Builders of small automation machines (belt drives, indexing tables, feeders) need a geared servo axis that bolts straight to the machine and runs from the drives they already own. The product is a 400 W AC servo motor with an inline 5:1 planetary gearbox. No axis carries a load that can fall when power is lost.

The drives supply three phases from a 310 V link, 2.8 A continuous and 9.5 A peak. They expect 5 V differential feedback with 2,500 lines, index and commutation tracks.

The output face is fixed: spigot 40 h7 x 3, four M5 on a 52 mm circle, shaft 14 h7 ending 35 mm from the face, with a 5 x 5 x 25 key. Motor and gearbox must come apart at the standard 60 mm servo face: spigot 50 x 3, four M4 on 70, shaft 14 x 30. Some customers use motors with the same face and a shaft up to 3 mm longer; the change should need few new parts.

The maker is a motion-control firm with its own machining, winding and assembly. Its suppliers cover castings, forgings, extrusions, sheet metal, mouldings, sintered parts, gears, heat treatment, coatings and electronics.

| Item | Target or limit |
|---|---|
| Yearly volume | 5,000 |
| Output speed | 600 r/min |
| Output torque | 6.1 N m continuous, 18.3 N m peak |
| Shock torque at the output | 25 N m |
| Radial load at mid-key | 1,100 N for 15,000 h at 600 r/min |
| Axial load towards the motor | 550 N |
| Backlash at the output | 15 arcmin at most |
| Length with shaft | 245 mm at most |
| Body section | within 70 x 70 mm |
| Lead fittings, one side only | within 60 mm of the axis |
| Mass | 2.7 kg at most |
| Case temperature | -10 to 90 °C |
| Protection | IP54 |

---

**What the motor and the gears must carry**

400 W at 3,000 r/min is 400/314 = 1.27 N m. Through 5:1 at 96% that gives 6.1 N m, and the 18.3 N m peak asks 3.82 N m of the motor. The shock of 25 N m sizes the gears, and 1,100 N at mid-key sizes the output bearings.

One planetary stage gives the ratio: sun 18, three planets of 27, ring 72, so 1 + 72/18 = 5. I choose module 0.6. At module 0.8 the ring's roots would stand at 0.8 x 74.5 = 59.6 mm. Even a 70 mm body then has 5.2 mm of wall, too little around an M4 thread. At 0.6 the roots are at 44.7 mm, and a 60 mm body has room for screws on 52.

At 25 N m each planet pin carries 25/(3 x 0.0135) = 617 N, so each mesh carries about 310 N. Over an 11 mm face that is 310/(11 x 0.6) = 47 MPa, or roughly 185 MPa at the root with a form factor of 4. Sun and planets are hobbed from 16MnCr5 and carburised. The ring is broached in tempered 42CrMo4 and is also the gearbox's outer wall. The planets run on needle cages and hardened 6 mm pins.

**Bearings for a short, heavily loaded shaft**

The bearings' load centres are about 19.5 mm apart, and mid-key lies 25 mm beyond the outer one. The outer bearing therefore sees 1,100 x (25 + 19.5)/19.5, about 2.5 kN. A pair of 6002 ball bearings, rated 5.6 kN, would last about 300 hours at that load. Two 30202 taper rollers, rated 18.5 kN, last about 20,000.

They stand back to back, with both cups against one solid shoulder in the 6061 output housing. From 20 to 90 °C the aluminium outgrows a 35 mm cup by about 0.028 mm, so the cups are pressed in. A spacer ground to suit sets a light preload when the nut is tight. Carrier and output shaft are one 42CrMo4 forging, turned, milled and ground, which leaves no joint between carrier and key.

**Getting a 14 mm shaft to drive a small sun**

The sun's root diameter is 0.6 x 15.5 = 9.3 mm, so it can't be bored to fit over the motor's shaft. It is pressed into a hub ahead of the shaft, and the hub runs in its own 6804 bearing. A keyed hub would rattle on reversal; I slit it into four fingers and close them with a collar. An M4 screw at 4.2 N m pulls about 5,200 N, which holds 0.12 x π x 5,200 x 0.014 = 27 N m before the fingers' stiffness takes its share. The shock brings 5 N m. The key reaches the screw through a plugged hole in the adapter.

If the 18 mm adapter sat on the motor's flange, the 30 mm shaft would run 5.5 mm deeper and strike the end of the hub's bore. A longer adapter would cure that, and would support the flange's ears. I use a separate centring ring instead. It carries the 50 mm spigot across a 5.5 mm gap, and a motor with a longer shaft needs only a thicker ring. With 3 mm more gap the M4 x 20 screws still have 5.5 mm of thread.

The price is that nothing lies under the ears, so the screws take only 1 N m. That is about 1,250 N each, and 5,000 N x 0.1 x 21 mm gives 10 N m of friction against the motor's 3.82. I estimate 140 MPa in the cast ears, which yield at 160. A screw a quarter too tight would bring 175, so the ears need more metal before release, and testing.

**Filling the frame with copper and iron**

The stator is 54 mm outside, 30 mm in the bore and 51 mm long, with twelve teeth against eight poles. In a closed ring a winding needle needs its own path through each slot. I let the stamping die part the yoke between the teeth, so that the bonded stack can be cracked apart, each tooth wound with 53 turns, and the ring closed again. Each kind of lamination runs to 102 x 5,000 = 510,000 a year, which suits a progressive die.

I estimate 0.53 N m/A cold, so 2.8 A gives 1.48 N m. At 105 °C the magnets lose about a tenth of their flux, which leaves about 1.34 N m against the 1.27 needed. That sets the stack's length: 46 mm would leave 1.34 x 46/51 = 1.21 N m, 5% short. The rotor has two rows of surface magnets under an aramid band, 29.3 mm across, which leaves 0.35 mm of air a side. Twelve slots and eight poles cog 24 times a turn, every 15°, so the rows are offset by half of that, 7.5°.

The motor housing is a 6063 extrusion. A die-cast one would need draft, and 1° over 55 mm takes 1.9 mm off the bore's diameter. The stator is shrunk in against a shoulder, and a pin holds the torque if heat loosens the fit. The shields, encoder cover and cable hood are A380 die castings, machined where they seat, seal or take screws and glands. Insulators and encoder base are moulded. Adapter, rear ring and centring ring are turned from 6061.

A 6002 locates the rotor in front; a 6000 behind floats against a wave spring.

**Leads, encoder and sealing**

A magnet on the shaft's rear stub faces the encoder board, whose angle sensor isn't in the model yet. The power lead enters a hood on the rear shield and is soldered to a ring-shaped coil board; its earth core has its own screw. The feedback lead enters the encoder cover. Both pass through M12 glands on the same side, and neither crosses a turning joint. Lip seals close both shafts, an O-ring the cover and a gasket the hood. The winding is potted, which also leads its heat to the housing.

**Assembly and service**

The wound stator drops into the heated housing, the power lead is soldered on and the resin poured. Rear shield, rotor with front shield, and four long tie screws follow, then hood, encoder and cover. In the gearbox the planets slide into the carrier before their pins. Output housing, bearings and nut go on next, then the ring gear, the input hub in its rear ring, and the adapter. The gearbox slides onto the motor, the flange screws are tightened crosswise, and the clamp last. To separate the two, pull the plug, loosen the clamp and take out four screws.

**Check against the brief**

- Volume: met; the tooled processes suit 5,000 a year.
- Speed and ratio: met, 3,000/5 = 600 r/min; the back-EMF, 136 V peak, stays under the 310 V link.
- Continuous torque: to be tested. With hot magnets the motor gives 2.8 x 0.53 x 0.9 = 1.34 N m. That is only 5% over 1.27, before iron loss and seal drag, and rests on my estimate of 0.53 N m/A, so the torque must still be measured on a hot motor; if it falls short, the stack must grow. Peak torque: to be tested; saturation takes some of it.
- 25 N m shock: to be tested. The teeth have room at the root, but the case is thin and no flank is ground.
- 1,100 N for 15,000 h: about 20,000 h by calculation, for radial load alone. To be tested hot, when the preload turns into about 0.03 mm of end float. Life with that float, and the tighter preload at -10 °C, must be worked out first.
- 550 N axial: met; alone it counts as 1.7 x 550 = 940 N on the outer bearing, rated 18.5 kN, and goes on into the solid shoulder. Acting together with the radial load it shortens life.
- Backlash: to be tested. The meshes give 0.035/13.5 rad, 9 arcmin, and the needles' play about 3 more. That is 12 of the 15 allowed; the teeth's tolerances must still be added.
- Length: met, 225.5 of 245 mm. Section: met, 62 x 62 in 70 x 70 mm. Lead fittings: met, 51.4 of 60 mm from the axis. Mass: met, about 2.5 of 2.7 kg.
- Case temperature: to be tested. At 1.27 N m the warm winding takes 2.66 A and loses about 43 W, and I expect about 90 °C on a 250 mm plate in a 25 °C room. That uses the whole limit, so a warmer room or a poorer mount needs derating. The buyers must still say which they have.
- IP54 and the feedback signals: to be tested. The shields' joints with the motor housing and the joints of the gearbox's case need a seal, and the sensor must be chosen.
- Both standard faces: met in size, with spigots 40 and 50, screws on 52 and 70, shafts 14; the ears' strength stays open. Longer shafts: met with one new ring.

There is no winding sensor, so the motor relies on the drive's overload trip. There is no brake, so an unpowered load can turn the shaft.

design.py (build123d, millimetres) builds the pieces and their assembly, and ends with product, the parts list, where each made piece names the folder of its shop programs. Its other words: bodies: what moves as one, the first standing still; joins: how the copies of a body hold; joints: a tree, each at 0 in the pose drawn; flexible: thin and springy; couples: gears, screws, belts and cables; cables: drawn only; order: each copy with the way it comes from, and how far; show: about six seconds of the product at work; stands: false if it is held, hung or bolted down; mounted: what a wall, door or bench holds; planet: wheels on a carrier; carries: the load of its use; yearly: how many are made in a year; spec: the ratings, loads, sizes and flows of such a product; drives: what moves each axis; tools: tool points with their payload; tolerances: datums, sizes and fits that matter, by piece. Part 1 of 3:

FILE: design.py
"""Inline servo actuator: 400 W AC servo motor with a 5:1 planetary gearbox, frame size 60."""
import functools
from math import acos, cos, degrees, hypot, pi, radians, sin, sqrt, tan

from build123d import *


# Round pieces have their axis along z. In the product this is +x, and their x points to the far side.
# Names that end in _X are stations along the axis, from the motor's flange face.

# ---- Fits and shop allowances
SLIP, PRESS, SHRINK_FIT, SEAT = 0.03, 0.03, 0.09, 0.01  # on diameter: registers, press fits, the stator in its housing, k6 bearing seats and the gear train's registers
IN_LINE = 0.025  # the zone that holds the axes of seats turned in one chucking
EDGE, LEAD_IN = 0.3, 0.5
CAST_STOCK, CAST_FILLET, DRAFT, CORE_DRAFT = 0.5, 0.6, 1, 2
PITCH = {2.5: 0.45, 3: 0.5, 4: 0.7, 5: 0.8, 12: 1.5, 15: 0.75}
TAP_DRILL = {2.5: 2.05, 3: 2.5, 4: 3.3, 5: 4.2, 12: 10.5, 15: 14.25}
CLEARANCE = {2.5: 2.9, 3: 3.4, 4: 4.5}
DRILL_POINT = 140
M3_COUNTERBORE, M4_COUNTERBORE = 6, 7.5

# ---- Bought parts
FRONT_BEARING, REAR_BEARING = (15, 32, 9), (10, 26, 8)  # 6002, 6000: bore, outside, width
INPUT_BEARING, OUTPUT_BEARING = (20, 32, 7), (15, 35, 11.75)  # 6804; 30202 tapered rollers, a pair back to back
CONE_W, CONE_RIB, CUP_W, CUP_RACE, CAGE_ROOM = 11, 25.6, 10, (32, 27.4), 0.75
MOTOR_SEAL, OUTPUT_SEAL = (15, 26, 4), (25, 35, 4)
BORE_CLIP, BORE_RING = (33.7, 1.2, 3.2, 5.4), (33, 1.5, 2.3, 0)  # groove, thickness, width, lug: DIN 472 32; SB 32, which has no lugs and clears all that turns
SHAFT_CLIP = {15: (14.3, 1, 2.2, 3.6), 17: (16.2, 1, 2.3, 3.8), 20: (19.2, 1.2, 1.75, 0)}  # DIN 471; SW 20 has no lugs
CLIP_PLAY = 0.1
WAVE_SPRING, WAVE_STRIP, WAVE_ROOM = (21, 25.4, 2.5), 0.3, 1.5  # 40 N as fitted
CAGE_W, STATOR_PIN, EARTH_WASHER = 10, (2.5, 4), (3.2, 6, 0.4)  # K 6 x 9 x 10; ISO 2338 2.5 x 4; DIN 6798 A 3.2
O_RING, O_GROOVE = (53, 1.5), (52.8, 56.8, 1.15)  # bore, cord; inside, outside, depth
KEY, KEY_DEPTH, KEYWAY_W = (25, 5), 3, 4.98  # DIN 6885 A 5 x 5 x 25, tight in a 5 P9 keyway

# ---- Motor, outside
FRAME, FLAT, WAIST_D, LOBE_R = 60, 39, 61, 1.2
FLANGE_T, CORNER_D = 6, 80
LOBE_FILLET, WAIST_FILLET = 1.5, 0.8  # at the roots of the flange's ears, as large as the screws' heads allow
FRONT_L, HOUSING_L, REAR_L, COVER_L = 17, 55, 18.5, 19
PILOT_D, PILOT_H, MOUNT_PCD = 50, 3, 70  # 60 frame servo flange: spigot 50 x 3, four M4 on 70
SHAFT_D, SHAFT_L = 14, 30
TIE_PCD, TIE_ANGLE, TIE_VOID = 62, 60, 3.6
WINDOW_W, WINDOW_DEPTH = 6.2, 4.2
COVER_PCD, COVER_ANGLE, NOTCH_R, COVER_SEAT = 61, 27, 3.2, 8
HOUSING_X = -FRONT_L - HOUSING_L
REAR_X = HOUSING_X - REAR_L

# ---- Motor, inside
REGISTER_D, REGISTER_L, REGISTER_DEPTH = 57, 2, 2.3
SHIELD_ROOM_D, FRONT_WALL, REAR_WALL = 54, 2.5, 4
FRONT_BOSS_D, FRONT_BOSS_L, FRONT_LIP = 37.5, 14.2, 2.5
REAR_BOSS_D, REAR_LIP, REAR_LIP_D = 32, 1, 20
RIB_W, RIB_H = 6, 2.5
TIE_THREAD, COVER_THREAD, HOOD_THREAD = 8.5, 5.5, 4.5
STATOR_D, STATOR_BORE, SHEET, SHEETS = 54, 30, 0.5, 102
STACK = SHEET * SHEETS
STACK_X = -72.5
STATOR_STOP_D, STATOR_MOUTH = 53, (54.3, 7)  # the shoulder that stops the stack; the mouth guides it in, and keeps the shrink fit from swelling the spigot
STATOR_PIN_X, STATOR_PIN_HOLE, STATOR_KEYWAY = -63, 2.48, (2.6, 1.2)
SLOTS, TOOTH_W, NECK, SLOT_FLOOR, SLOT_MOUTH = 12, 3.8, 16, 24.3, 2
JOINT_W, JOINT_WEB, JOINT_STEP = 0.02, 0.5, 1.5
LINER = 0.13
CAP_T, CAP_D, CAP_H, CAP_W = 2.5, 51.6, 7, 11  # CAP_T is the creepage from the turns to the core
POST_AT, POST_W, POST_H = 15.1, 6, 5
TAIL_D, TAIL_R, TAIL_ANGLE, TAIL_H = 0.8, 22.4, 7.5, 9.2
BOARD_T, COIL_BOARD_D, COIL_BOARD_BORE, TAIL_HOLE = 1.6, 50, 33.4, 1.0
LEAD_R, LEAD_HOLE, LEAD_COILS = 20.3, 1.2, (0, 1, 2)  # every joint keeps 3 mm from the shield
RESIN_D, RESIN_BORE, RESIN_BACK, RESIN_FRONT, BOSS_GAP = 52.6, 32.4, 10, 7.8, 0.4
POLES, SKEW, CORE_D, CORE_SEAT, CORE_BORE = 8, 7.5, 23, 14, 14.1
MAGNET_T, MAGNET_EDGE, MAGNET_ARC, MAGNET_GAP, BAND_T = 3, 1.2, 39, 0.1, 0.15
SPACER_W, SPACER_H = 1, 0.6
TAB_W, TAB_H, SLOT_W, SLOT_DEPTH = 2.9, 1, 3, 1.2
BALANCE_D, BALANCE_T, BALANCE_PCD, BALANCE_HOLE = 27, 7, 21, 2.5
BALANCE_BORE = CORE_SEAT - SEAT  # the aluminium rings go on at 150 C, and still grip when the rotor is hot
COLLAR_D, STUB_D, STUB_FLAT, STUB_FLAT_L, STUB_X = 19, 6, 0.5, 5.5, -97
MOTOR_KEY_L, MOTOR_KEY_X, CENTRE_HOLE = 20, 17.5, 3
FRONT_BEARING_X = -FRONT_LIP - FRONT_BEARING[2]
REAR_BEARING_X = REAR_X + REAR_LIP + WAVE_ROOM
COIL_BOARD_X = STACK_X - CAP_H - BOARD_T

# ---- Encoder and leads
COVER_ROOM_D, COVER_WALL = 51.2, 2
HUB_D, HUB_L, HUB_X, HUB_SCREW_Z = 15, 9, -100, 6
SENSOR_MAGNET = (6, 2.5)
ENCODER_D, ENCODER_PCD, ENCODER_H, ENCODER_HOLE = 47, 40, 12, 2.7
BASE_T, BASE_BORE, BASE_RIM, BASE_RIM_H, BASE_POST_D = 1.8, 18, 1.4, 3.2, 6
DOWEL_D, DOWEL_PEG, DOWEL_L, DOWEL_ANGLES = 3, 2.8, 2, (108, 288)
STAY_D, STAY_PEG, STAY_HOLE, STAY_ANGLES = 3.6, 1.8, 2, (62, 205)
BOARD_FLAT, SOCKET_AT, SOCKET, PLUG = 14, 13, (4.1, 20.8, 4.3), (5.7, 17.6, 3.2)  # JST GH, 14 ways
REAR_PAD, COVER_PAD, GLAND_Z = 29.4, 29.4, 9.5
WIRE_HOLE, WIRE_HOLE_Z, EARTH_R, EARTH_ANGLE, LUG_T = 7, 7.6, 21.5, -60, 0.8
GROMMET, GROMMET_Y = (5.6, 7.2, 6), 26.6  # bore, outside, length
HOOD_L, HOOD_W, HOOD_H, HOOD_WALL, HOOD_NOSE, HOOD_FACED = 19, 17.5, 19, 2, 4, 0.4
EAR_SPAN, EAR_L, EAR_T, HOOD_MIDDLE = 38, 13.5, 4.4, 8
HOOD_SCREWS, HOOD_STAGGER = 32, 3.5  # staggered to miss a tie screw and a cover screw
HOOD_X = REAR_X + 1
GASKET, GASKET_T, GASKET_GAP, CHANNEL_W = (17, 17.5, 1), 1, 0.8, 18
POWER_D, FEEDBACK_D, CORE_WIRE = 6.5, 5.5, 1.4

# ---- Gearbox, outside
GAP, RING_D, RING_RIM = 5.5, 52, 4  # the bright centring ring between motor and adapter
RING_BORE, RIM_GAP, FLANGE_SCREW_L = 34, 0.3, 20  # its bore, its rim's gap to the flange, and the four M4 that clamp it between motor and adapter
ADAPTER_L, ADAPTER_CHAMFER, ACCESS_D, ACCESS_Z, CLAMP_OFFSET = 18, 2, 7, 11.5, 11.5
BODY_D, REAR_RING_L, GEAR_HOUSING_L = 60, 7.5, 32.5
OUTPUT_D, OUTPUT_L, OUTPUT_NECK, OUTPUT_CONE = 62, 17.5, 2.5, 5
OUTPUT_SHAFT_D, OUTPUT_SHAFT_L = 14, 35
SPIGOT_D, SPIGOT_H, BOLT_PCD, BOLT_THREAD = 40, 3, 52, 10
AXIS_HEIGHT = OUTPUT_D / 2
REAR_RING_X = GAP + ADAPTER_L
GEAR_HOUSING_X = REAR_RING_X + REAR_RING_L
OUTPUT_X = GEAR_HOUSING_X + GEAR_HOUSING_L
FACE_X = OUTPUT_X + OUTPUT_L
TIP_X = FACE_X + OUTPUT_SHAFT_L

# ---- Gearbox, inside
MODULE, SUN_TEETH, PLANET_TEETH, PLANETS, PRESSURE_ANGLE = 0.6, 18, 27, 3, 20
RING_TEETH = SUN_TEETH + 2 * PLANET_TEETH
RING_TIP_RELIEF = 0.2  # on diameter: the ring's tips clear the fillets of the planets
RATIO = 1 + RING_TEETH / SUN_TEETH
ORBIT = MODULE * (SUN_TEETH + PLANET_TEETH) / 2
THINNING, SUN_THINNING = 0.015, 0.025  # 0.03 of backlash at the ring and 0.04 at the sun: 12 arcmin at the output, with the needles' play
PLANET_W, PLANET_BORE, PLANET_RECESS, THRUST = 11, 9.02, (12.2, 0.3), (6, 12, 0.5)  # the bore leaves the needles play on an m6 pin
PIN_D, PIN_L, PIN_HOLE, PIN_DRILL, PIN_FLOOR, PIN_VENT = 6, 18, 5.98, 5.8, 18.1, 4
SUN_W, SHANK_D, SHANK_L, KNURL_L = 12, 9, 5.5, 2  # the shank is centred by its ground end, and has a straight knurl next to the teeth
RECESS_DEPTH, ADAPTER_BORE, MOUNT_THREAD, ADAPTER_SEAT, OUTPUT_SEAT = 3.5, 40, 10, 7, 4.5
PLUG_DEPTH, KEY_HOLE, PLUG_GRIP, PLUG_RIM = 5.5, 5.5, 0.3, (8.4, 0.6)
GEAR_REGISTER, REAR_COUNTERBORE, FRONT_COUNTERBORE, HOUSING_THREAD = 46, 2.2, 10, 8.5
SLEEVE_RELIEF, SLEEVE_FIT_L, CUP_SHOULDER_D = 0.3, 4, 30
CUP_SEAT_D, SLEEVE_SWELL = OUTPUT_BEARING[1] - PRESS, 0.01  # the cups are pressed in, as the aluminium grows when warm; the inner one swells the register round it
REAR_SPIGOT, FRONT_SPIGOT, INPUT_LIP, INPUT_LIP_D = 1.5, 1.8, 1, 29
CARRIER_D, CARRIER_L, CARRIER_BORE, CARRIER_SHOULDER, CHEEK = 41, 19, 16, (21, 0.7), 3.5
POCKET_W, POCKET_L, POCKET_R, POCKET_FLOOR, SUN_ROOM = 22, 11.6, 3.2, 3.5, 0.6
END_THREAD, END_CENTRE, KEY_END = 10, 6.3, 2.5
NUT_THREAD, NUT_L, NUT_PILOT, NUT_RELIEF, NUT_PCD, NUT_HOLE, SPACER_D = 15, 6, 1, 2.2, 20, (2.5, 3), 19  # M15 x 0.75
SLEEVE_D, NOSE_D, HUB_SHOULDER, HUB_SLIT, HUB_SLIT_L, HUB_TAIL = 17, 14.5, 23, 1, 10.5, 2.3
NOSE_SETBACK = 0.5  # behind the planets' pockets: the hub's nose is wider than the sun, and must clear the ends of the planets' teeth
FINGER_ROOT_D, FINGER_ROOT_L = 16.4, 2
CLAMP_D, CLAMP_W, CLAMP_SLIT, CLAMP_SEAT, CLAMP_COUNTERBORE, CLAMP_HOLE = 34, 9, 1.5, 5.5, 7.4, 4.2
CLAMP_FLAT, CLAMP_FLAT_ANGLE = 14.5, -19  # the flat on the collar's back balances its slit, counterbore and screw
CLAMP_LIP = 13.5  # beyond this the counterbore's thin lip is milled away
CLAMP_X = GAP + ACCESS_Z - CLAMP_W / 2
INPUT_BEARING_X = GEAR_HOUSING_X + FRONT_SPIGOT - INPUT_LIP - INPUT_BEARING[2]
CARRIER_X = GEAR_HOUSING_X + FRONT_SPIGOT + 0.5
SUN_X = CARRIER_X + CHEEK - NOSE_SETBACK
PLANET_X = CARRIER_X + CHEEK + (POCKET_L - PLANET_W) / 2
INNER_BEARING_X = CARRIER_X + CARRIER_L + CARRIER_SHOULDER[1]
OUTPUT_SEAL_X = FACE_X + SPIGOT_H - OUTPUT_SEAL[2]
NUT_X = OUTPUT_SEAL_X - CAGE_ROOM
CUP_SHOULDER = (INNER_BEARING_X + OUTPUT_BEARING[2], NUT_X - OUTPUT_BEARING[2])
SPACER_X = INNER_BEARING_X + CONE_W
SPACER_L = NUT_X - CONE_W - SPACER_X
KEY_X = TIP_X - KEY_END - KEY[0] / 2


# ---- Sketches and features that several pieces share

def polar(r, angle):
    return r * cos(radians(angle)), r * sin(radians(angle))


def circle_of(pcd, first, count=4):
    return [polar(pcd / 2, first + k * 360 / count) for k in range(count)]


def chamfered(outline):
    """(diameter, z) points of an outline whose corners may name a chamfer as a third number."""
    points = []
    for k, (d, z, *size) in enumerate(outline):
        if not size:
            points.append((d, z))
            continue
        for d2, z2, *_ in (outline[k - 1], outline[k + 1]):
            share = size[0] / hypot((d2 - d) / 2, z2 - z)
            points.append((d + (d2 - d) * share, z + (z2 - z) * share))
    return points


def half_section(outside, inside=()):
    """The sketch to revolve about z. Both outlines run with rising z; without an inside the piece is solid."""
    inside = list(inside) or [(0, outside[0][1]), (0, outside[-1][1])]
    loop = [*outside, *inside[::-1]]
    points = chamfered([loop[-1][:2], *loop, loop[0][:2]])[1:-1]
    return Plane.XZ * Face(Wire.make_polygon([(d / 2, z) for d, z in points]))


def lean(height, angle):
    """What a diameter loses over a drafted height."""
    return 2 * height * tan(radians(angle))


def drill_tip(d):
    return d / 2 / tan(radians(DRILL_POINT / 2))


def drill_depth(m, thread):
    return thread + 3 * PITCH[m]


@functools.cache
def blind_thread(m, thread):
    """A blind tapped hole, from z = 0 down."""
    core, depth = TAP_DRILL[m], drill_depth(m, thread)
    with BuildPart() as hole:
        revolve(half_section([(core, -depth), (core, -thread), (m, -thread), (m, 0)], [(0, -depth - drill_tip(core)), (0, 0)]), Axis.Z)
    return hole.part


def centre_hole(mouth, z, way):
    """The sketch of a 60 degree centre in a face that looks that way along z."""
    return Plane.XZ * Face(Wire.make_polygon([(0, z), (mouth / 2, z), (0, z - way * mouth / 2 * sqrt(3))]))


def frame_profile():
    """Four flats, with the corners sunk so that a key reaches the flange screws."""
    with BuildSketch() as profile:
        Circle(WAIST_D / 2)
        Rectangle(FRAME, FRAME, mode=Mode.INTERSECT)
        RectangleRounded(FRAME, FLAT, LOBE_R)
        RectangleRounded(FLAT, FRAME, LOBE_R)
        fillet([v for v in profile.vertices() if abs(hypot(v.X, v.Y) - WAIST_D / 2) < 0.01 and max(abs(v.X), abs(v.Y)) < FRAME / 2 - 1], LOBE_R)
    return profile.sketch


def flange_profile(corner=0):
    with BuildSketch() as profile:
        Rectangle(FRAME, FRAME)
        Circle(CORNER_D / 2, mode=Mode.INTERSECT)
        if corner:
            fillet(profile.vertices(), corner)
    return profile.sketch


def flank(teeth, low, high, thickness, steps=4):
    """(radius, half angle) along an involute tooth of that thickness on the pitch circle."""
    pitch_r = MODULE * teeth / 2
    base_r = pitch_r * cos(radians(PRESSURE_ANGLE))
    involute = lambda r: tan(acos(base_r / r)) - acos(base_r / r)
    roll = [sqrt(max(r, base_r) ** 2 - base_r ** 2) for r in (low, high)]
    radii = [hypot(base_r, roll[0] + (roll[1] - roll[0]) * k / steps) for k in range(steps + 1)]
    return [(r, degrees(thickness / 2 / pitch_r + involute(pitch_r) - involute(r))) for r in radii]


def gear_profile(teeth, low, high, thickness):
    """A spur gear's outline with a tooth on +x; for a ring gear, the outline of its gaps."""
    side, step, edges = flank(teeth, low, high, thickness), 360 / teeth, []
    foot = side[0][1]
    for at in (k * step for k in range(teeth)):
        for way in (-1, 1):
            edges.append(Edge.make_spline([Vector(polar(r, at + way * a)) for r, a in side]))
            if side[0][0] > low + 0.01:
                edges.append(Edge.make_line(polar(low, at + way * foot), polar(side[0][0], at + way * foot)))
        edges.append(Edge.make_three_point_arc(*(polar(high, at + way * side[-1][1]) for way in (-1, 0, 1))))
        edges.append(Edge.make_three_point_arc(*(polar(low, at + a) for a in (foot, step / 2, step - foot))))
    return Face(Wire(edges))


def tip_d(teeth):
    return MODULE * (teeth + 2)


def pinion_profile(teeth, thinning):
    return gear_profile(teeth, MODULE * (teeth / 2 - 1.25), tip_d(teeth) / 2, MODULE * pi / 2 - thinning)


RING_BORE_D = MODULE * (RING_TEETH - 2) + RING_TIP_RELIEF
RING_GAPS = (RING_TEETH, RING_BORE_D / 2, MODULE * (RING_TEETH / 2 + 1.25), MODULE * pi / 2 + THINNING)


def groove(d, groove_d, start, width):
    return [(d, start), (groove_d, start), (groove_d, start + width), (d, start + width)]


def bore_groove(clip, end):
    return clip[0], end - clip[1] - CLIP_PLAY, clip[1] + CLIP_PLAY


def shaft_groove(d, start):
    return SHAFT_CLIP[d][0], start, SHAFT_CLIP[d][1] + CLIP_PLAY


def keyway(radius, z, length, width, depth):
    """A round-ended keyway on the +x side of a shaft, as a sketch on its floor."""
    with BuildSketch(Plane((radius - depth, 0, z), x_dir=(0, 0, 1), z_dir=(1, 0, 0))) as slot:
        SlotOverall(length, width)
    return slot.sketch


# ---- Motor housing, shields and covers

HOUSING_VOIDS = circle_of(TIE_PCD, TIE_ANGLE) + circle_of(TIE_PCD, -TIE_ANGLE)
STATOR_STOP_Z, STATOR_PIN_Z = STACK_X + STACK - HOUSING_X, STATOR_PIN_X - HOUSING_X
HOUSING_INSIDE = [(STATOR_MOUTH[0], -REGISTER_L, EDGE), (STATOR_MOUTH[0], STATOR_MOUTH[1] - REGISTER_L - LEAD_IN), (STATOR_D, STATOR_MOUTH[1] - REGISTER_L),
                  (STATOR_D, STATOR_STOP_Z), (STATOR_STOP_D, STATOR_STOP_Z), (STATOR_STOP_D, HOUSING_L + REGISTER_L, EDGE)]


def make_motor_housing():
    with BuildPart() as housing:
        extrude(frame_profile(), HOUSING_L)
        with Locations(*HOUSING_VOIDS):
            Hole(TIE_VOID / 2)
        ends = -REGISTER_L, HOUSING_L + REGISTER_L
        revolve(half_section([(REGISTER_D - SLIP, ends[0], EDGE), (REGISTER_D - SLIP, ends[1], EDGE)]), Axis.Z)
        revolve(half_section(chamfered([(REGISTER_D, ends[0]), *HOUSING_INSIDE, (REGISTER_D, ends[1])])[1:-1]), Axis.Z, mode=Mode.SUBTRACT)
        with Locations(Plane.YZ.offset(FRAME / 2)), Locations((0, STATOR_PIN_Z)):  # for the pin that keys the stator
            Hole(STATOR_PIN_HOLE / 2, STATOR_PIN[1])
    return housing.part


def cored_ring(outside, inside, mouth, floor):
    """The drafted room between a shield's wall and its bearing boss."""
    loss = lean(abs(mouth - floor), CORE_DRAFT)
    face = Face(Wire.make_polygon([(d / 2, z) for d, z in ((inside, mouth), (outside, mouth), (outside - loss, floor), (inside + loss, floor))]))
    return Plane.XZ * face.fillet_2d(1, [v for v in face.vertices() if abs(v.Y - floor) < 0.01])


def round_edge(part, z, d):
    """The full circle at that height that comes nearest to that diameter."""
    circles = [edge for edge in part.edges().filter_by(GeomType.CIRCLE) if edge.is_closed and abs(edge.arc_center.Z - z) < 0.01]
    return min(circles, key=lambda edge: abs(2 * edge.radius - d))


FRONT_MOUTH = -FRONT_L - CAST_STOCK
FRONT_CLIP_GROOVE = bore_groove(BORE_CLIP, FRONT_BEARING_X)


def ear_root(profile, radius):
    """The fillet round the foot of that profile on the back of the flange, trimmed to the flange's outline."""
    back = Plane.YX.offset(FLANGE_T)
    with BuildPart() as root:
        with BuildSketch(back):
            Circle(CORNER_D)
        extrude(amount=-FLANGE_T)
        extrude(back * profile, 2 * radius, taper=DRAFT)
        fillet(root.faces().sort_by(SortBy.AREA)[-2].inner_wires()[0].edges(), radius)
        extrude(back * flange_profile(LOBE_R), 2 * radius, taper=DRAFT, mode=Mode.INTERSECT)
    return root.part


def ear_roots():
    with BuildSketch() as waist:
        Circle(WAIST_D / 2)
        Rectangle(FRAME, FRAME, mode=Mode.INTERSECT)
    with BuildSketch() as across:
        RectangleRounded(FRAME, FLAT, LOBE_R)
    with BuildSketch() as upright:
        RectangleRounded(FLAT, FRAME, LOBE_R)
    return [ear_root(waist.sketch, WAIST_FILLET), ear_root(across.sketch, LOBE_FILLET), ear_root(upright.sketch, LOBE_FILLET)]


def front_shield_casting():
    """With its machining stock; the die parts at the back of the flange."""
    with BuildPart() as casting:
        extrude(Plane.XY.offset(-FLANGE_T) * flange_profile(LOBE_R), FLANGE_T + CAST_STOCK, taper=DRAFT)
        extrude(Plane.YX.offset(FLANGE_T) * frame_profile(), FRONT_L - FLANGE_T + CAST_STOCK, taper=DRAFT)
        add(ear_roots())
        with BuildSketch(Plane.XY.offset(CAST_STOCK)):  # spigot
            Circle(PILOT_D / 2 + CAST_STOCK + 0.1)
        extrude(amount=PILOT_H, taper=CORE_DRAFT)
        revolve(cored_ring(SHIELD_ROOM_D, FRONT_BOSS_D, FRONT_MOUTH, -FRONT_WALL), Axis.Z, mode=Mode.SUBTRACT)
        seat, lip, floor = FRONT_BEARING[1] - 2 * CAST_STOCK, MOTOR_SEAL[1] - 2 * CAST_STOCK, -FRONT_LIP - CAST_STOCK
        top, boss = PILOT_H + CAST_STOCK, -FRONT_BOSS_L - CAST_STOCK
        revolve(half_section([(FRONT_BOSS_D + 2, FRONT_MOUTH), (FRONT_BOSS_D + 2, boss), (seat, boss), (seat - lean(floor - boss, CORE_DRAFT), floor), (lip - lean(top - floor, CORE_DRAFT), floor), (lip, top)]), Axis.Z, mode=Mode.SUBTRACT)
        fillet([round_edge(casting, CAST_STOCK, PILOT_D), round_edge(casting, floor, seat)], CAST_FILLET)
        with BuildSketch(Plane.XY.offset(-WINDOW_DEPTH)):  # windows for the heads of the tie screws
            with PolarLocations(0, 4), Locations(Vector(polar(TIE_PCD / 2, TIE_ANGLE)) + Vector(0, WINDOW_W / 2)):
                SlotCenterToCenter(WINDOW_W, WINDOW_W, rotation=90)
        extrude(amount=WINDOW_DEPTH + CAST_STOCK, taper=-CORE_DRAFT, mode=Mode.SUBTRACT)
    return casting.part


def make_front_shield():
    far, seat = 2 * FRAME, FRONT_BEARING[1]
    with BuildPart() as shield:
        add(front_shield_casting())
        pilot = PILOT_D - SLIP
        revolve(half_section([(far, 0), (far, PILOT_H + 1)], [(pilot, 0), (pilot, PILOT_H - EDGE), (pilot - 2 * EDGE, PILOT_H), (0, PILOT_H), (0, PILOT_H + 1)]), Axis.Z, mode=Mode.SUBTRACT)
        floor, clear = -FRONT_L + REGISTER_DEPTH, SHIELD_ROOM_D - 2
        revolve(half_section([(far, FRONT_MOUTH), (far, -FRONT_L), (REGISTER_D + 2 * EDGE, -FRONT_L), (REGISTER_D, -FRONT_L + EDGE), (REGISTER_D, floor)], [(clear, FRONT_MOUTH), (clear, floor)]), Axis.Z, mode=Mode.SUBTRACT)
        revolve(half_section(chamfered([(clear, FRONT_MOUTH), (clear, -FRONT_BOSS_L), (seat, -FRONT_BOSS_L, EDGE), *groove(seat, *FRONT_CLIP_GROOVE), (seat, -FRONT_LIP),
                                        (MOTOR_SEAL[1], -FRONT_LIP), (MOTOR_SEAL[1], PILOT_H - LEAD_IN), (MOTOR_SEAL[1] + 2 * LEAD_IN, PILOT_H)])), Axis.Z, mode=Mode.SUBTRACT)
        with Locations(*circle_of(MOUNT_PCD, 45)):
            Hole(CLEARANCE[4] / 2)
        with Locations(*circle_of(TIE_PCD, TIE_ANGLE)):
            Hole(CLEARANCE[3] / 2)
    return shield.part


REAR_MOUTH = REAR_L + CAST_STOCK
REAR_BOSS_L = REAR_LIP + WAVE_ROOM + REAR_BEARING[2]
ENCODER_SCREWS = circle_of(ENCODER_PCD, 90, 2)
HOOD_HOLES = [(HOOD_MIDDLE - way * HOOD_STAGGER, way * HOOD_SCREWS / 2) for way in (1, -1)]
HOOD_THREADS = [(-across, HOOD_X - REAR_X + along) for along, across in HOOD_HOLES]


def rear_shield_casting():
    """With its machining stock; the die parts at the open end."""
    with BuildPart() as casting:
        extrude(Plane.YX.offset(-REAR_MOUTH) * frame_profile(), REAR_MOUTH + CAST_STOCK, taper=DRAFT)
        revolve(cored_ring(SHIELD_ROOM_D, REAR_BOSS_D - 1, REAR_MOUTH, REAR_WALL), Axis.Z, mode=Mode.SUBTRACT)
        seat, lip, top, floor = REAR_BEARING[1] - 2 * CAST_STOCK, REAR_LIP_D - 2 * CAST_STOCK, REAR_BOSS_L + CAST_STOCK, REAR_LIP + CAST_STOCK
        revolve(half_section([(lip, -CAST_STOCK), (lip - lean(floor + CAST_STOCK, CORE_DRAFT), floor), (seat - lean(top - floor, CORE_DRAFT), floor), (seat, top), (REAR_BOSS_D + 2, top), (REAR_BOSS_D + 2, REAR_MOUTH)]), Axis.Z, mode=Mode.SUBTRACT)
        fillet(round_edge(casting, floor, seat), CAST_FILLET)
        with BuildSketch(Plane.XY.offset(REAR_WALL - 1)):  # ribs that take the encoder's screws
            with PolarLocations((SHIELD_ROOM_D + REAR_BOSS_D) / 4, 2, 90):
                Rectangle((SHIELD_ROOM_D - REAR_BOSS_D) / 2 + 2, RIB_W)
        extrude(amount=RIB_H + 1, taper=2 * CORE_DRAFT)
    return casting.part


def make_rear_shield():
    far, seat = 2 * FRAME, REAR_BEARING[1]
    with BuildPart() as shield:
        add(rear_shield_casting())
        floor, clear = REAR_L - REGISTER_DEPTH, SHIELD_ROOM_D - 2
        revolve(half_section([(REGISTER_D, floor), (REGISTER_D, REAR_L - EDGE), (REGISTER_D + 2 * EDGE, REAR_L), (far, REAR_L), (far, REAR_MOUTH)], [(clear, floor), (clear, REAR_MOUTH)]), Axis.Z, mode=Mode.SUBTRACT)
        revolve(half_section(chamfered([(far, -CAST_STOCK), (far, 0), (REAR_LIP_D, 0), (REAR_LIP_D, REAR_LIP), (seat, REAR_LIP), (seat, REAR_BOSS_L, LEAD_IN), (clear, REAR_BOSS_L), (clear, REAR_MOUTH)])), Axis.Z, mode=Mode.SUBTRACT)
        with BuildSketch():  # O-ring groove
            Circle(O_GROOVE[1] / 2)
            Circle(O_GROOVE[0] / 2, mode=Mode.SUBTRACT)
        extrude(amount=O_GROOVE[2], mode=Mode.SUBTRACT)
        with Locations(Plane.XY.offset(REAR_L)), Locations(*circle_of(TIE_PCD, TIE_ANGLE)):
            add(blind_thread(3, TIE_THREAD), mode=Mode.SUBTRACT)
        with Locations(*circle_of(COVER_PCD, COVER_ANGLE)):
            add(blind_thread(2.5, COVER_THREAD), rotation=(180, 0, 0), mode=Mode.SUBTRACT)
        with Locations(*ENCODER_SCREWS):
            Hole(2.5 / 2)
        with Locations(polar(EARTH_R, EARTH_ANGLE)):
            Hole(3 / 2)
        with Locations(*(polar(ENCODER_PCD / 2, a) for a in DOWEL_ANGLES)):
            Hole(DOWEL_D / 2, DOWEL_L + 0.3)
        split(bisect_by=Plane.YZ.offset(REAR_PAD), keep=Keep.BOTTOM)  # the face under the cable hood
        with BuildSketch(Plane.YZ.offset(REAR_PAD)):
            with Locations((0, WIRE_HOLE_Z)):
                Circle(WIRE_HOLE / 2)
        extrude(amount=-8, mode=Mode.SUBTRACT)
        with Locations(Plane.YZ.offset(REAR_PAD)), Locations(*HOOD_THREADS):
            add(blind_thread(2.5, HOOD_THREAD), mode=Mode.SUBTRACT)
    return shield.part


def cover_room():
    depth = COVER_L - COVER_WALL
    with BuildPart() as room:
        with BuildSketch(Plane.YX.offset(-CAST_STOCK)):
            Circle(COVER_ROOM_D / 2)
        extrude(amount=depth + CAST_STOCK, taper=CORE_DRAFT)
        fillet(room.edges().sort_by(Axis.Z)[0], 1.5)
    return room.part


def cover_casting():
    with BuildPart() as casting:
        extrude(Plane.YX.offset(-CAST_STOCK) * frame_profile(), COVER_L + CAST_STOCK, taper=DRAFT)
        fillet(casting.edges().group_by(Axis.Z)[0], 0.8)
        with BuildSketch(Plane.XY.offset(-COVER_SEAT)):  # notches for the screws
            with PolarLocations(0, 4), Locations(Vector(polar(COVER_PCD / 2, COVER_ANGLE)) + Vector(NOTCH_R, NOTCH_R)):
                RectangleRounded(4 * NOTCH_R, 4 * NOTCH_R, NOTCH_R)
        extrude(amount=COVER_SEAT - COVER_L, taper=-DRAFT, mode=Mode.SUBTRACT)
        add(cover_room(), mode=Mode.SUBTRACT)
    return casting.part


def make_encoder_cover():
    with BuildPart() as cover:
        add(cover_casting())
        split(bisect_by=Plane.XY, keep=Keep.BOTTOM)
        split(bisect_by=Plane.YZ.offset(COVER_PAD), keep=Keep.BOTTOM)  # the face under the gland
        with Locations(*circle_of(COVER_PCD, COVER_ANGLE)):
            Hole(CLEARANCE[2.5] / 2)
        with Locations(Plane.YZ.offset(COVER_PAD)), Locations((0, -GLAND_Z)):
            Hole(12 / 2, 8)  # M12 x 1.5
    return cover.part


HOOD_PARTING = -GASKET_GAP - CAST_STOCK


def hood_room():
    with BuildPart() as room:
        with BuildSketch(Plane.XY.offset(HOOD_PARTING)):
            with Locations((HOOD_WALL, 0)):
                RectangleRounded(HOOD_L - HOOD_WALL - HOOD_NOSE, HOOD_W - 2 * HOOD_WALL, 1.6, align=(Align.MIN, Align.CENTER))
        extrude(amount=HOOD_H - HOOD_WALL - HOOD_PARTING, taper=1.5)
        fillet(room.edges().group_by(Axis.Z)[-1], 0.8)
    return room.part


def hood_casting():
    with BuildPart() as casting:
        with BuildSketch(Plane.XY.offset(HOOD_PARTING)):
            RectangleRounded(HOOD_L + HOOD_FACED + 0.4, HOOD_W, 2, align=(Align.MIN, Align.CENTER))
        extrude(amount=HOOD_H - HOOD_PARTING, taper=DRAFT)
        fillet(casting.edges().group_by(Axis.Z)[-1], 1)
        with BuildSketch(Plane.XY.offset(HOOD_PARTING)):  # ears
            with Locations((HOOD_MIDDLE, 0)):
                RectangleRounded(EAR_L, EAR_SPAN, 3)
        extrude(amount=EAR_T + CAST_STOCK, taper=CORE_DRAFT)
        add(hood_room(), mode=Mode.SUBTRACT)
    return casting.part


def make_cable_hood():
    """The ears bear on the shield, which earths the hood and sets the squeeze of the gasket between them."""
    with BuildPart() as hood:
        add(hood_casting())
        split(bisect_by=Plane.XY.offset(-GASKET_GAP), keep=Keep.TOP)
        split(bisect_by=Plane.YZ.offset(HOOD_L), keep=Keep.BOTTOM)
        Box(3 * HOOD_L, CHANNEL_W, 2 * GASKET_GAP, align=(Align.CENTER, Align.CENTER, Align.MAX), mode=Mode.SUBTRACT)
        with Locations(*HOOD_HOLES):
            Hole(CLEARANCE[2.5] / 2)
        with Locations(Plane.YZ.offset(HOOD_L)), Locations((0, GLAND_Z)):
            Hole(12 / 2, HOOD_NOSE + 3)  # M12 x 1.5
    return hood.part


GASKET_HOLE_AT = REAR_X + WIRE_HOLE_Z - HOOD_X - HOOD_MIDDLE


def make_hood_gasket():
    with BuildPart() as gasket:
        with BuildSketch():
            RectangleRounded(*GASKET)
            with Locations((GASKET_HOLE_AT, 0)):  # the grommet locates it
                Circle(GROMMET[1] / 2, mode=Mode.SUBTRACT)
        extrude(amount=GASKET_T)
    return gasket.part


# ---- Stator

HALF_PITCH = 180 / SLOTS


def beside_slot_middle(x, gap=0):
    """The point that lies that gap short of the slot's middle plane, beside the tooth on +x."""
    return x, x * tan(radians(HALF_PITCH)) - gap / cos(radians(HALF_PITCH))


def across_slot(point):
    """The same point on the next tooth's side of the slot."""
    return tuple(Vector(point[0], -point[1]).rotate(Axis.Z, 2 * HALF_PITCH))[:2]


def coil_side(inset=0):
    """Corners of the room that one side of a coil has, beside the tooth on +x."""
    inner, outer, tooth = NECK + inset, SLOT_FLOOR - inset, TOOTH_W / 2 + inset
    return [beside_slot_middle(inner, inset), (inner, tooth), (outer, tooth), beside_slot_middle(outer, inset)]


def slot_outline():
    """Corners of one slot, which is centred half a pitch above +x and opens into the bore."""
    side = [*(beside_slot_middle(x, SLOT_MOUTH / 2) for x in (STATOR_BORE / 2 - 1.5, NECK)), *coil_side()[1:]]
    return [*side, *map(across_slot, side[-2::-1])]


JOINT_R = STATOR_D / 2 - JOINT_WEB


def make_stator_lamination():
    """Twelve T segments. Between them the die lances the yoke and pushes it back, which leaves a thin web to hold the ring while it is stacked and bonded.
    The stack is then cracked into its twelve teeth, each is wound alone in layers, and the stepped joints key the ring as it closes again."""
    with BuildPart() as lamination:
        with BuildSketch():
            Circle((STATOR_D + SHRINK_FIT) / 2)
            Circle(STATOR_BORE / 2, mode=Mode.SUBTRACT)
            with PolarLocations(0, SLOTS):
                Polygon(*slot_outline(), align=None, mode=Mode.SUBTRACT)
            with PolarLocations(JOINT_R, SLOTS, HALF_PITCH):
                Rectangle(JOINT_R - NECK, JOINT_W, align=(Align.MAX, Align.MIN), mode=Mode.SUBTRACT)
                Rectangle(JOINT_W, JOINT_STEP, align=(Align.MAX, Align.MIN), mode=Mode.SUBTRACT)
            with Locations((STATOR_D / 2, 0)):  # keyway, behind the tooth next to the lead
                Rectangle(2 * STATOR_KEYWAY[1], STATOR_KEYWAY[0], mode=Mode.SUBTRACT)
        extrude(amount=SHEET)
    return lamination.part


def make_slot_liner():
    """Lines one side of a tooth and laps both its insulators; its flaps fold over the wound coil, and part it from the next phase."""
    with BuildPart() as liner:
        with BuildSketch(Plane.XY.offset(-CAP_T)):
            Polygon(*coil_side(), align=None)
            Polygon(*coil_side(LINER), align=None, mode=Mode.SUBTRACT)
        extrude(amount=STACK + 2 * CAP_T)
    return liner.part


def make_insulator():
    """Covers one end of one tooth over its whole width. Its flanges hold the end turns, and the outer one carries the coil board."""
    with BuildPart() as cap:
        with BuildSketch():
            with Locations((NECK, 0)):
                Rectangle(SLOT_FLOOR - NECK, TOOTH_W, align=(Align.MIN, Align.CENTER))
        extrude(amount=CAP_T)
        for start, end, width, height in ((POST_AT, NECK, POST_W, POST_H), (SLOT_FLOOR, CAP_D / 2, CAP_W, CAP_H)):
            with BuildSketch() as flange:
                with Locations((start, 0)):
                    Rectangle(end - start, width, align=(Align.MIN, Align.CENTER))
                Circle(CAP_D / 2, mode=Mode.INTERSECT)
            extrude(amount=CAP_T)
            extrude(Plane.XY.offset(CAP_T) * flange.sketch, height - CAP_T, taper=DRAFT / 2)
    return cap.part


@functools.cache
def make_coil():
    """53 turns in six layers round the tooth on +x; both ends stand out at the back."""
    window, length, corner = TOOTH_W + 2 * LINER, STACK + 2 * CAP_T, 0.05
    with BuildPart() as coil:
        for x, y in coil_side(LINER)[::3]:
            build = y - window / 2
            with BuildSketch(Plane.YZ.offset(x)), Locations((0, STACK / 2)):
                RectangleRounded(2 * y, length + 2 * build, build + corner)
        loft()
        with Locations((0, 0, STACK / 2)):
            Box(STATOR_D, window, length, mode=Mode.SUBTRACT)
        with BuildSketch(Plane.XY.offset(-TAIL_H)), Locations(polar(TAIL_R, TAIL_ANGLE), polar(TAIL_R, -TAIL_ANGLE)):
            Circle(TAIL_D / 2)
        extrude(amount=TAIL_H - CAP_T - 1)
    return coil.part


def tail(coil, way):
    return polar(TAIL_R, coil * 360 / SLOTS + way * TAIL_ANGLE)


def lead_pad(coil):
    return polar(LEAD_R, coil * 360 / SLOTS - TAIL_ANGLE)


def make_coil_board():
    with BuildPart() as board:
        with BuildSketch():
            Circle(COIL_BOARD_D / 2)
            Circle(COIL_BOARD_BORE / 2, mode=Mode.SUBTRACT)
            with Locations(*(tail(k, way) for k in range(SLOTS) for way in (-1, 1))):
                Circle(TAIL_HOLE / 2, mode=Mode.SUBTRACT)
            with Locations(*map(lead_pad, LEAD_COILS)):
                Circle(LEAD_HOLE / 2, mode=Mode.SUBTRACT)
        extrude(amount=BOARD_T)
    return board.part


def lead_heading(coil):
    """The way in which a phase core comes down on its pad."""
    return Vector(*polar(1, coil * 360 / SLOTS - TAIL_ANGLE + (90 if coil else 200)), 1).normalized()


def make_stator_resin():
    """Poured under vacuum in the housing, round a mandrel. It buries the end turns, the coil board and its joints, and leads their heat to the housing."""
    boss, boss_end, mouth = FRONT_BOSS_D + 2 * BOSS_GAP, -FRONT_BOSS_L - BOSS_GAP - STACK_X, HOUSING_X - REGISTER_L - STACK_X
    cap, board = make_insulator(), make_ring(COIL_BOARD_BORE, COIL_BOARD_D, BOARD_T)
    with BuildPart() as resin:
        revolve(half_section([(RESIN_D, -RESIN_BACK, LEAD_IN), (RESIN_D, mouth), (STATOR_MOUTH[0], mouth), (STATOR_MOUTH[0], 0), (STATOR_STOP_D, 0), (STATOR_STOP_D, STACK + RESIN_FRONT, LEAD_IN)],
                             [(RESIN_BORE, -RESIN_BACK), (RESIN_BORE, 1 - CAP_H), (STATOR_BORE, 1 - CAP_H), (STATOR_BORE, boss_end), (boss, boss_end), (boss, STACK + RESIN_FRONT)]), Axis.Z)
        with BuildSketch():  # the core; the resin runs from end to end through the slots' mouths
            Circle(STATOR_D / 2)
            with PolarLocations(0, SLOTS):
                Polygon(*slot_outline(), align=None, mode=Mode.SUBTRACT)
        extrude(amount=STACK, mode=Mode.SUBTRACT)
        with BuildSketch(Plane.XY.offset(-CAP_T)), PolarLocations(0, SLOTS):  # the lined slots
            Polygon(*coil_side(), *map(across_slot, coil_side()[2:0:-1]), align=None)
        extrude(amount=STACK + 2 * CAP_T, mode=Mode.SUBTRACT)
        with PolarLocations(0, SLOTS):
            for buried in (make_coil(), Pos(0, 0, STACK) * cap, Rot(180, 0, 0) * cap):
                add(buried, mode=Mode.SUBTRACT)
        with Locations((0, 0, -CAP_H - BOARD_T)):
            add(board, mode=Mode.SUBTRACT)
        for coil in LEAD_COILS:
            with Locations(Plane((*lead_pad(coil), -CAP_H - BOARD_T), z_dir=lead_heading(coil))):
                Cylinder(CORE_WIRE / 2 + 0.2, 2 * RESIN_BACK, align=(Align.CENTER, Align.CENTER, Align.MAX), mode=Mode.SUBTRACT)
    return resin.part


# ---- Rotor

CORE_END_X = STACK_X + STACK + BALANCE_T
MOTOR_CLIP_GROOVE = shaft_groove(15, -FRONT_LIP)
REAR_SHOULDER_X = REAR_BEARING_X + REAR_BEARING[2]
SHAFT_STEP_X = PILOT_H + 1


def motor_shaft_outline(stock=0, grooved=True):
    """stock: what the seats keep on diameter for grinding."""
    rear, core, front, nose = REAR_BEARING[0] + SEAT + stock, CORE_SEAT + PRESS + stock, FRONT_BEARING[0] + SEAT + stock, SHAFT_D - SEAT + stock
    stub = STUB_D + stock
    return [(stub, STUB_X, EDGE), (stub, REAR_BEARING_X - 1), (rear, REAR_BEARING_X - 1, LEAD_IN), (rear, REAR_SHOULDER_X), (core, REAR_SHOULDER_X, LEAD_IN), (core, CORE_END_X),
            (COLLAR_D, CORE_END_X, EDGE), (COLLAR_D, FRONT_BEARING_X, EDGE), (front, FRONT_BEARING_X), *(groove(front, *MOTOR_CLIP_GROOVE) if grooved else []),
            (front, SHAFT_STEP_X - 1), (nose, SHAFT_STEP_X), (nose, SHAFT_L, LEAD_IN)]


CORE_SLOT = (REAR_SHOULDER_X - SLOT_W / 2, STACK_X + STACK + SLOT_W / 2 + 0.5)


def make_motor_shaft():
    with BuildPart() as shaft:
        revolve(half_section(motor_shaft_outline()), Axis.Z)
        for z, way in ((STUB_X, -1), (SHAFT_L, 1)):
            revolve(centre_hole(CENTRE_HOLE, z, way), Axis.Z, mode=Mode.SUBTRACT)
        extrude(keyway(SHAFT_D / 2, MOTOR_KEY_X, MOTOR_KEY_L, KEYWAY_W, KEY_DEPTH), KEY[1], mode=Mode.SUBTRACT)
        extrude(keyway(CORE_SEAT / 2, sum(CORE_SLOT) / 2, CORE_SLOT[1] - CORE_SLOT[0], SLOT_W, SLOT_DEPTH), SLOT_W, mode=Mode.SUBTRACT)
        with Locations((STUB_D / 2 - STUB_FLAT, 0, STUB_X)):  # flat for the encoder hub's set screw
            Box(STUB_D, STUB_D, STUB_FLAT_L, align=(Align.MIN, Align.CENTER, Align.MIN), mode=Mode.SUBTRACT)
    return shaft.part


def make_rotor_lamination():
    """The key tab stands half the skew off a pole: the second half of the stack is turned over."""
    with BuildPart() as lamination:
        with BuildSketch():
            Circle(CORE_D / 2)
            with PolarLocations(CORE_D / 2, POLES, (SKEW + 360 / POLES) / 2):
                Rectangle(2 * SPACER_H, SPACER_W)
            Circle(CORE_BORE / 2, mode=Mode.SUBTRACT)
            with Locations((CORE_BORE / 2, 0)):
                Rectangle(2 * TAB_H, TAB_W)
        extrude(amount=SHEET)
    return lamination.part


def make_magnet():
    r = CORE_D / 2
    with BuildPart() as magnet:
        with BuildSketch():
            with BuildLine():
                seat = ThreePointArc(polar(r, -MAGNET_ARC / 2), (r, 0), polar(r, MAGNET_ARC / 2))
                crown = ThreePointArc(polar(r + MAGNET_EDGE, MAGNET_ARC / 2), (r + MAGNET_T, 0), polar(r + MAGNET_EDGE, -MAGNET_ARC / 2))
                Line(seat @ 1, crown @ 0)
                Line(crown @ 1, seat @ 0)
            make_face()
        extrude(amount=STACK / 2 - MAGNET_GAP, dir=(0, 0, 1))
    return magnet.part


def make_ring(bore, outside, width):
    with BuildPart() as ring:
        revolve(half_section([(outside, 0), (outside, width)], [(bore, 0), (bore, width)]), Axis.Z)
    return ring.part


def make_magnet_band():
    return make_ring(CORE_D + 2 * MAGNET_T, CORE_D + 2 * (MAGNET_T + BAND_T), STACK)


def make_balance_ring():
    with BuildPart() as ring:
        revolve(half_section([(BALANCE_D, 0, EDGE), (BALANCE_D, BALANCE_T, EDGE)], [(BALANCE_BORE, 0, EDGE), (BALANCE_BORE, BALANCE_T, EDGE)]), Axis.Z)
        with PolarLocations(BALANCE_PCD / 2, POLES):  # for balancing putty
            Hole(BALANCE_HOLE / 2)
    return ring.part


# ---- Encoder

HUB_BORE = STUB_D + SLIP


def make_encoder_hub():
    with BuildPart() as hub:
        revolve(half_section([(HUB_D, 0, EDGE), (HUB_D, HUB_L, EDGE)], [(HUB_BORE, 0, EDGE), (HUB_BORE, HUB_L, EDGE)]), Axis.Z)
        with BuildSketch(Plane.YZ), Locations((0, HUB_SCREW_Z)):  # M3
            Circle(3 / 2)
        extrude(amount=HUB_D, mode=Mode.SUBTRACT)
    return hub.part


STAYS = [polar(ENCODER_PCD / 2, a) for a in STAY_ANGLES]


def make_encoder_base():
    """Lies on the rear shield at z = 0 and carries the board on four posts, below it."""
    with BuildPart() as base:
        rim = ENCODER_D - 2 * BASE_RIM
        loss = lean(BASE_RIM_H, DRAFT)
        revolve(half_section([(ENCODER_D - loss, -BASE_RIM_H), (ENCODER_D, 0)], [(rim, -BASE_RIM_H), (rim - loss, -BASE_T), (BASE_BORE + loss, -BASE_T), (BASE_BORE, 0)]), Axis.Z)
        with BuildSketch(Plane.XY.offset(-BASE_T)):
            with Locations(*ENCODER_SCREWS):
                Circle(BASE_POST_D / 2)
            with Locations(*STAYS):
                Circle(STAY_D / 2)
        extrude(amount=BASE_T - ENCODER_H, taper=DRAFT)
        with BuildSketch(Plane.XY.offset(-ENCODER_H)), Locations(*STAYS):
            Circle(STAY_PEG / 2)
        extrude(amount=-BOARD_T)
        with BuildSketch(), Locations(*(polar(ENCODER_PCD / 2, a) for a in DOWEL_ANGLES)):
            Circle(DOWEL_PEG / 2)
        extrude(amount=DOWEL_L)
        with BuildSketch(Plane.XY.offset(-ENCODER_H)), Locations(*ENCODER_SCREWS):
            Circle(ENCODER_HOLE / 2)
        extrude(amount=ENCODER_H, taper=-DRAFT, mode=Mode.SUBTRACT)
    return base.part


def make_encoder_board():
    """Its parts face the magnet; the socket stands at the straight edge."""
    with BuildPart() as board:
        with BuildSketch():
            Circle(ENCODER_D / 2)
            with Locations((BOARD_FLAT, 0)):
                Rectangle(ENCODER_D, ENCODER_D, align=(Align.MIN, Align.CENTER), mode=Mode.SUBTRACT)
            with Locations(*ENCODER_SCREWS):
                Circle(ENCODER_HOLE / 2, mode=Mode.SUBTRACT)
            with Locations(*STAYS):
                Circle(STAY_HOLE / 2, mode=Mode.SUBTRACT)
        extrude(amount=BOARD_T)
    return board.part


# ---- Gearbox housings

CENTRING_L = GAP + RECESS_DEPTH
CENTRING_OUTSIDE = [(RING_D, RIM_GAP, 0.2), (RING_D, RING_RIM, EDGE), (PILOT_D - SLIP, RING_RIM), (PILOT_D - SLIP, CENTRING_L, LEAD_IN)]
CENTRING_INSIDE = [(PILOT_D, RIM_GAP, EDGE), (PILOT_D, PILOT_H), (RING_BORE, PILOT_H, EDGE), (RING_BORE, CENTRING_L, EDGE)]


def make_centring_ring():
    """Its solid body is clamped between the face of the motor's spigot and the floor of the adapter's recess, and passes the heat on; the rim only centres."""
    with BuildPart() as ring:
        revolve(half_section(CENTRING_OUTSIDE, CENTRING_INSIDE), Axis.Z)
    return ring.part


ADAPTER_INSIDE = [(PILOT_D, 0, LEAD_IN), (PILOT_D, RECESS_DEPTH), (ADAPTER_BORE, RECESS_DEPTH), (ADAPTER_BORE, ADAPTER_L, EDGE)]
GEAR_SCREWS, BOLT_HOLES = circle_of(BOLT_PCD, 0), circle_of(BOLT_PCD, 45)

def make_adapter():
    with BuildPart() as adapter:
        extrude(flange_profile(), ADAPTER_L)
        revolve(half_section([(CORNER_D + 2, 0), (CORNER_D + 2, ADAPTER_L, ADAPTER_CHAMFER + 1)], ADAPTER_INSIDE), Axis.Z, mode=Mode.INTERSECT)
        with Locations(*circle_of(MOUNT_PCD, 45)):
            add(blind_thread(4, MOUNT_THREAD), rotation=(180, 0, 0), mode=Mode.SUBTRACT)
        with Locations(*GEAR_SCREWS):
            Hole(CLEARANCE[3] / 2)
            Hole(M3_COUNTERBORE / 2, ADAPTER_SEAT)
        with Locations(Plane((-CLAMP_OFFSET, FRAME / 2, ACCESS_Z), z_dir=(0, 1, 0))):  # for the key to the clamp screw
            Cylinder(KEY_HOLE / 2, FRAME / 3, align=(Align.CENTER, Align.CENTER, Align.MAX), mode=Mode.SUBTRACT)
            CounterSinkHole(ACCESS_D / 2, ACCESS_D / 2 + EDGE, PLUG_DEPTH, 90)  # the plug stops short of its floor, with its rim on the face
    return adapter.part


REAR_RING_TOP = REAR_RING_L + FRONT_SPIGOT
INPUT_CLIP_GROOVE = bore_groove(BORE_RING, INPUT_BEARING_X - REAR_RING_X)
REAR_RING_OUTSIDE = [(ADAPTER_BORE - SLIP, -REAR_SPIGOT, EDGE), (ADAPTER_BORE - SLIP, 0), (BODY_D, 0, 0.2), (BODY_D, REAR_RING_L, 0.2), (GEAR_REGISTER - SEAT, REAR_RING_L), (GEAR_REGISTER - SEAT, REAR_RING_TOP, EDGE)]


def rear_ring_inside(grooved=True):
    seat = INPUT_BEARING[1]
    return [(seat, -REAR_SPIGOT, EDGE), *(groove(seat, *INPUT_CLIP_GROOVE) if grooved else []), (seat, REAR_RING_TOP - INPUT_LIP), (INPUT_LIP_D, REAR_RING_TOP - INPUT_LIP), (INPUT_LIP_D, REAR_RING_TOP)]


def make_rear_ring():
    with BuildPart() as ring:
        revolve(half_section(REAR_RING_OUTSIDE, rear_ring_inside()), Axis.Z)
        with Locations(*GEAR_SCREWS):
            Hole(CLEARANCE[3] / 2)
    return ring.part


TEETH_END = GEAR_HOUSING_L - FRONT_COUNTERBORE
GEAR_HOUSING_OUTSIDE = [(BODY_D, 0, EDGE), (BODY_D, GEAR_HOUSING_L, EDGE)]


def gear_housing_inside(stock=0, bore=RING_BORE_D):
    register = GEAR_REGISTER - stock
    return [(register, 0, LEAD_IN), (register, REAR_COUNTERBORE), (bore, REAR_COUNTERBORE), (bore, TEETH_END), (register, TEETH_END), (register, GEAR_HOUSING_L, LEAD_IN)]


def make_ring_gear_housing():
    with BuildPart() as housing:
        revolve(half_section(GEAR_HOUSING_OUTSIDE, gear_housing_inside(bore=RING_BORE_D - 1)), Axis.Z)
        extrude(gear_profile(*RING_GAPS), GEAR_HOUSING_L, dir=(0, 0, 1), mode=Mode.SUBTRACT)
        with Locations(*GEAR_SCREWS):
            add(blind_thread(3, HOUSING_THREAD), rotation=(180, 0, 0), mode=Mode.SUBTRACT)
        with Locations(Plane.XY.offset(GEAR_HOUSING_L)), Locations(*GEAR_SCREWS):  # this end carries the output torque
            add(blind_thread(4, HOUSING_THREAD), mode=Mode.SUBTRACT)
    return housing.part


SLEEVE_Z, OUTPUT_TOP = LEAD_IN - FRONT_COUNTERBORE, OUTPUT_L + SPIGOT_H
CUP_SHOULDER_Z = [x - OUTPUT_X for x in CUP_SHOULDER]
OUTPUT_REGISTER, SEAL_BORE_Z = GEAR_REGISTER - SEAT - SLEEVE_SWELL, OUTPUT_SEAL_X - LEAD_IN - OUTPUT_X
OUTPUT_OUTSIDE = [(GEAR_REGISTER - SLEEVE_RELIEF, SLEEVE_Z, LEAD_IN), (GEAR_REGISTER - SLEEVE_RELIEF, -SLEEVE_FIT_L - LEAD_IN), (OUTPUT_REGISTER, -SLEEVE_FIT_L), (OUTPUT_REGISTER, 0),
                  (BODY_D, 0, 0.2), (BODY_D, OUTPUT_NECK), (OUTPUT_D, OUTPUT_CONE), (OUTPUT_D, OUTPUT_L, LEAD_IN), (SPIGOT_D - SEAT, OUTPUT_L), (SPIGOT_D - SEAT, OUTPUT_TOP, LEAD_IN)]
OUTPUT_INSIDE = [(CUP_SEAT_D, SLEEVE_Z, LEAD_IN), *groove(CUP_SEAT_D, CUP_SHOULDER_D, CUP_SHOULDER_Z[0], CUP_SHOULDER_Z[1] - CUP_SHOULDER_Z[0]),
                 (CUP_SEAT_D, SEAL_BORE_Z - LEAD_IN), (OUTPUT_SEAL[1], SEAL_BORE_Z), (OUTPUT_SEAL[1], OUTPUT_TOP, LEAD_IN)]


def make_output_housing():
    """Both cups seat on one solid shoulder."""
    with BuildPart() as housing:
        revolve(half_section(OUTPUT_OUTSIDE, OUTPUT_INSIDE), Axis.Z)
        with Locations(Plane.XY.offset(OUTPUT_L)):
            with Locations(*GEAR_SCREWS):
                CounterBoreHole(CLEARANCE[4] / 2, M4_COUNTERBORE / 2, OUTPUT_SEAT)
            with Locations(*BOLT_HOLES):
                add(blind_thread(5, BOLT_THREAD), mode=Mode.SUBTRACT)
    return housing.part


# ---- Gear train

INPUT_HUB_L = SUN_X - CLAMP_X
HUB_SEAT_Z, HUB_FLOOR_Z = INPUT_BEARING_X - CLAMP_X, SHAFT_L + 0.5 - CLAMP_X
HUB_CLIP_GROOVE = shaft_groove(20, HUB_SEAT_Z - SHAFT_CLIP[20][1] - CLIP_PLAY)
FINGER_ROOT = (FINGER_ROOT_D, CLAMP_W - FINGER_ROOT_L, FINGER_ROOT_L)
COLLAR_CLIP_GROOVE = shaft_groove(17, -SHAFT_CLIP[17][1] - CLIP_PLAY)  # its circlip keeps the loose collar under the access hole
INPUT_HUB_INSIDE = [(SHAFT_D, -HUB_TAIL, EDGE), (SHAFT_D, HUB_FLOOR_Z), (SHANK_D, HUB_FLOOR_Z), (SHANK_D, INPUT_HUB_L, EDGE)]


def input_hub_outside(grooved=True):
    sleeve, seat, shoulder = SLEEVE_D - SEAT, INPUT_BEARING[0] + SEAT, HUB_SEAT_Z + INPUT_BEARING[2]
    return [(sleeve, -HUB_TAIL, EDGE), *([*groove(sleeve, *COLLAR_CLIP_GROOVE), *groove(sleeve, *FINGER_ROOT)[:3]] if grooved else [(sleeve, CLAMP_W)]),
            (seat, CLAMP_W, LEAD_IN), *(groove(seat, *HUB_CLIP_GROOVE) if grooved else []), (seat, shoulder),
            (HUB_SHOULDER, shoulder), (HUB_SHOULDER, shoulder + INPUT_LIP, 0.2), (NOSE_D, shoulder + INPUT_LIP), (NOSE_D, INPUT_HUB_L, EDGE)]


def make_input_hub():
    with BuildPart() as hub:
        revolve(half_section(input_hub_outside(), INPUT_HUB_INSIDE), Axis.Z)
        with PolarLocations(0, 2, 0, 180):  # four fingers, which the collar closes on the motor's shaft
            Box(HUB_SHOULDER, HUB_SLIT, 2 * HUB_SLIT_L, mode=Mode.SUBTRACT)
    return hub.part


CLAMP_OUTSIDE = [(CLAMP_D, 0, EDGE), (CLAMP_D, CLAMP_W, EDGE)]
CLAMP_INSIDE = [(SLEEVE_D, 0, EDGE), (SLEEVE_D, CLAMP_W, EDGE)]


def make_clamp_collar():
    across = Plane((-CLAMP_OFFSET, 0, CLAMP_W / 2), z_dir=(0, 1, 0))
    with BuildPart() as collar:
        revolve(half_section(CLAMP_OUTSIDE, CLAMP_INSIDE), Axis.Z)
        for plane, d, way in ((across.offset(CLAMP_SEAT), CLAMP_COUNTERBORE, 1), (across, CLAMP_HOLE, 1), (across, 4, -1)):  # head, shank, M4
            with BuildSketch(plane):
                Circle(d / 2)
            extrude(amount=way * CLAMP_D, mode=Mode.SUBTRACT)
        Box(CLAMP_D, CLAMP_SLIT, 2 * CLAMP_W, align=(Align.MAX, Align.CENTER, Align.CENTER), mode=Mode.SUBTRACT)
        with Locations((-CLAMP_LIP, CLAMP_SEAT)):
            Box(CLAMP_D, CLAMP_D, CLAMP_W, align=(Align.MAX, Align.MIN, Align.MIN), mode=Mode.SUBTRACT)
        split(bisect_by=Plane.YZ.rotated((0, 0, CLAMP_FLAT_ANGLE)).offset(CLAMP_FLAT), keep=Keep.BOTTOM)
    return collar.part


def sun_outline(stock=0):
    return [(SHANK_D + PRESS + stock, -SHANK_L, EDGE), (SHANK_D + PRESS + stock, 0), (tip_d(SUN_TEETH), 0), (tip_d(SUN_TEETH), SUN_W, LEAD_IN)]


def make_sun_gear():
    """Pressed into the hub at any angle, until its teeth meet the hub's face."""
    with BuildPart() as sun:
        extrude(pinion_profile(SUN_TEETH, SUN_THINNING), SUN_W, dir=(0, 0, 1))
        revolve(half_section([(tip_d(SUN_TEETH) + 1, 0), (tip_d(SUN_TEETH) + 1, SUN_W, LEAD_IN + 0.5)]), Axis.Z, mode=Mode.INTERSECT)
        revolve(half_section(sun_outline()[:2]), Axis.Z)
    return sun.part
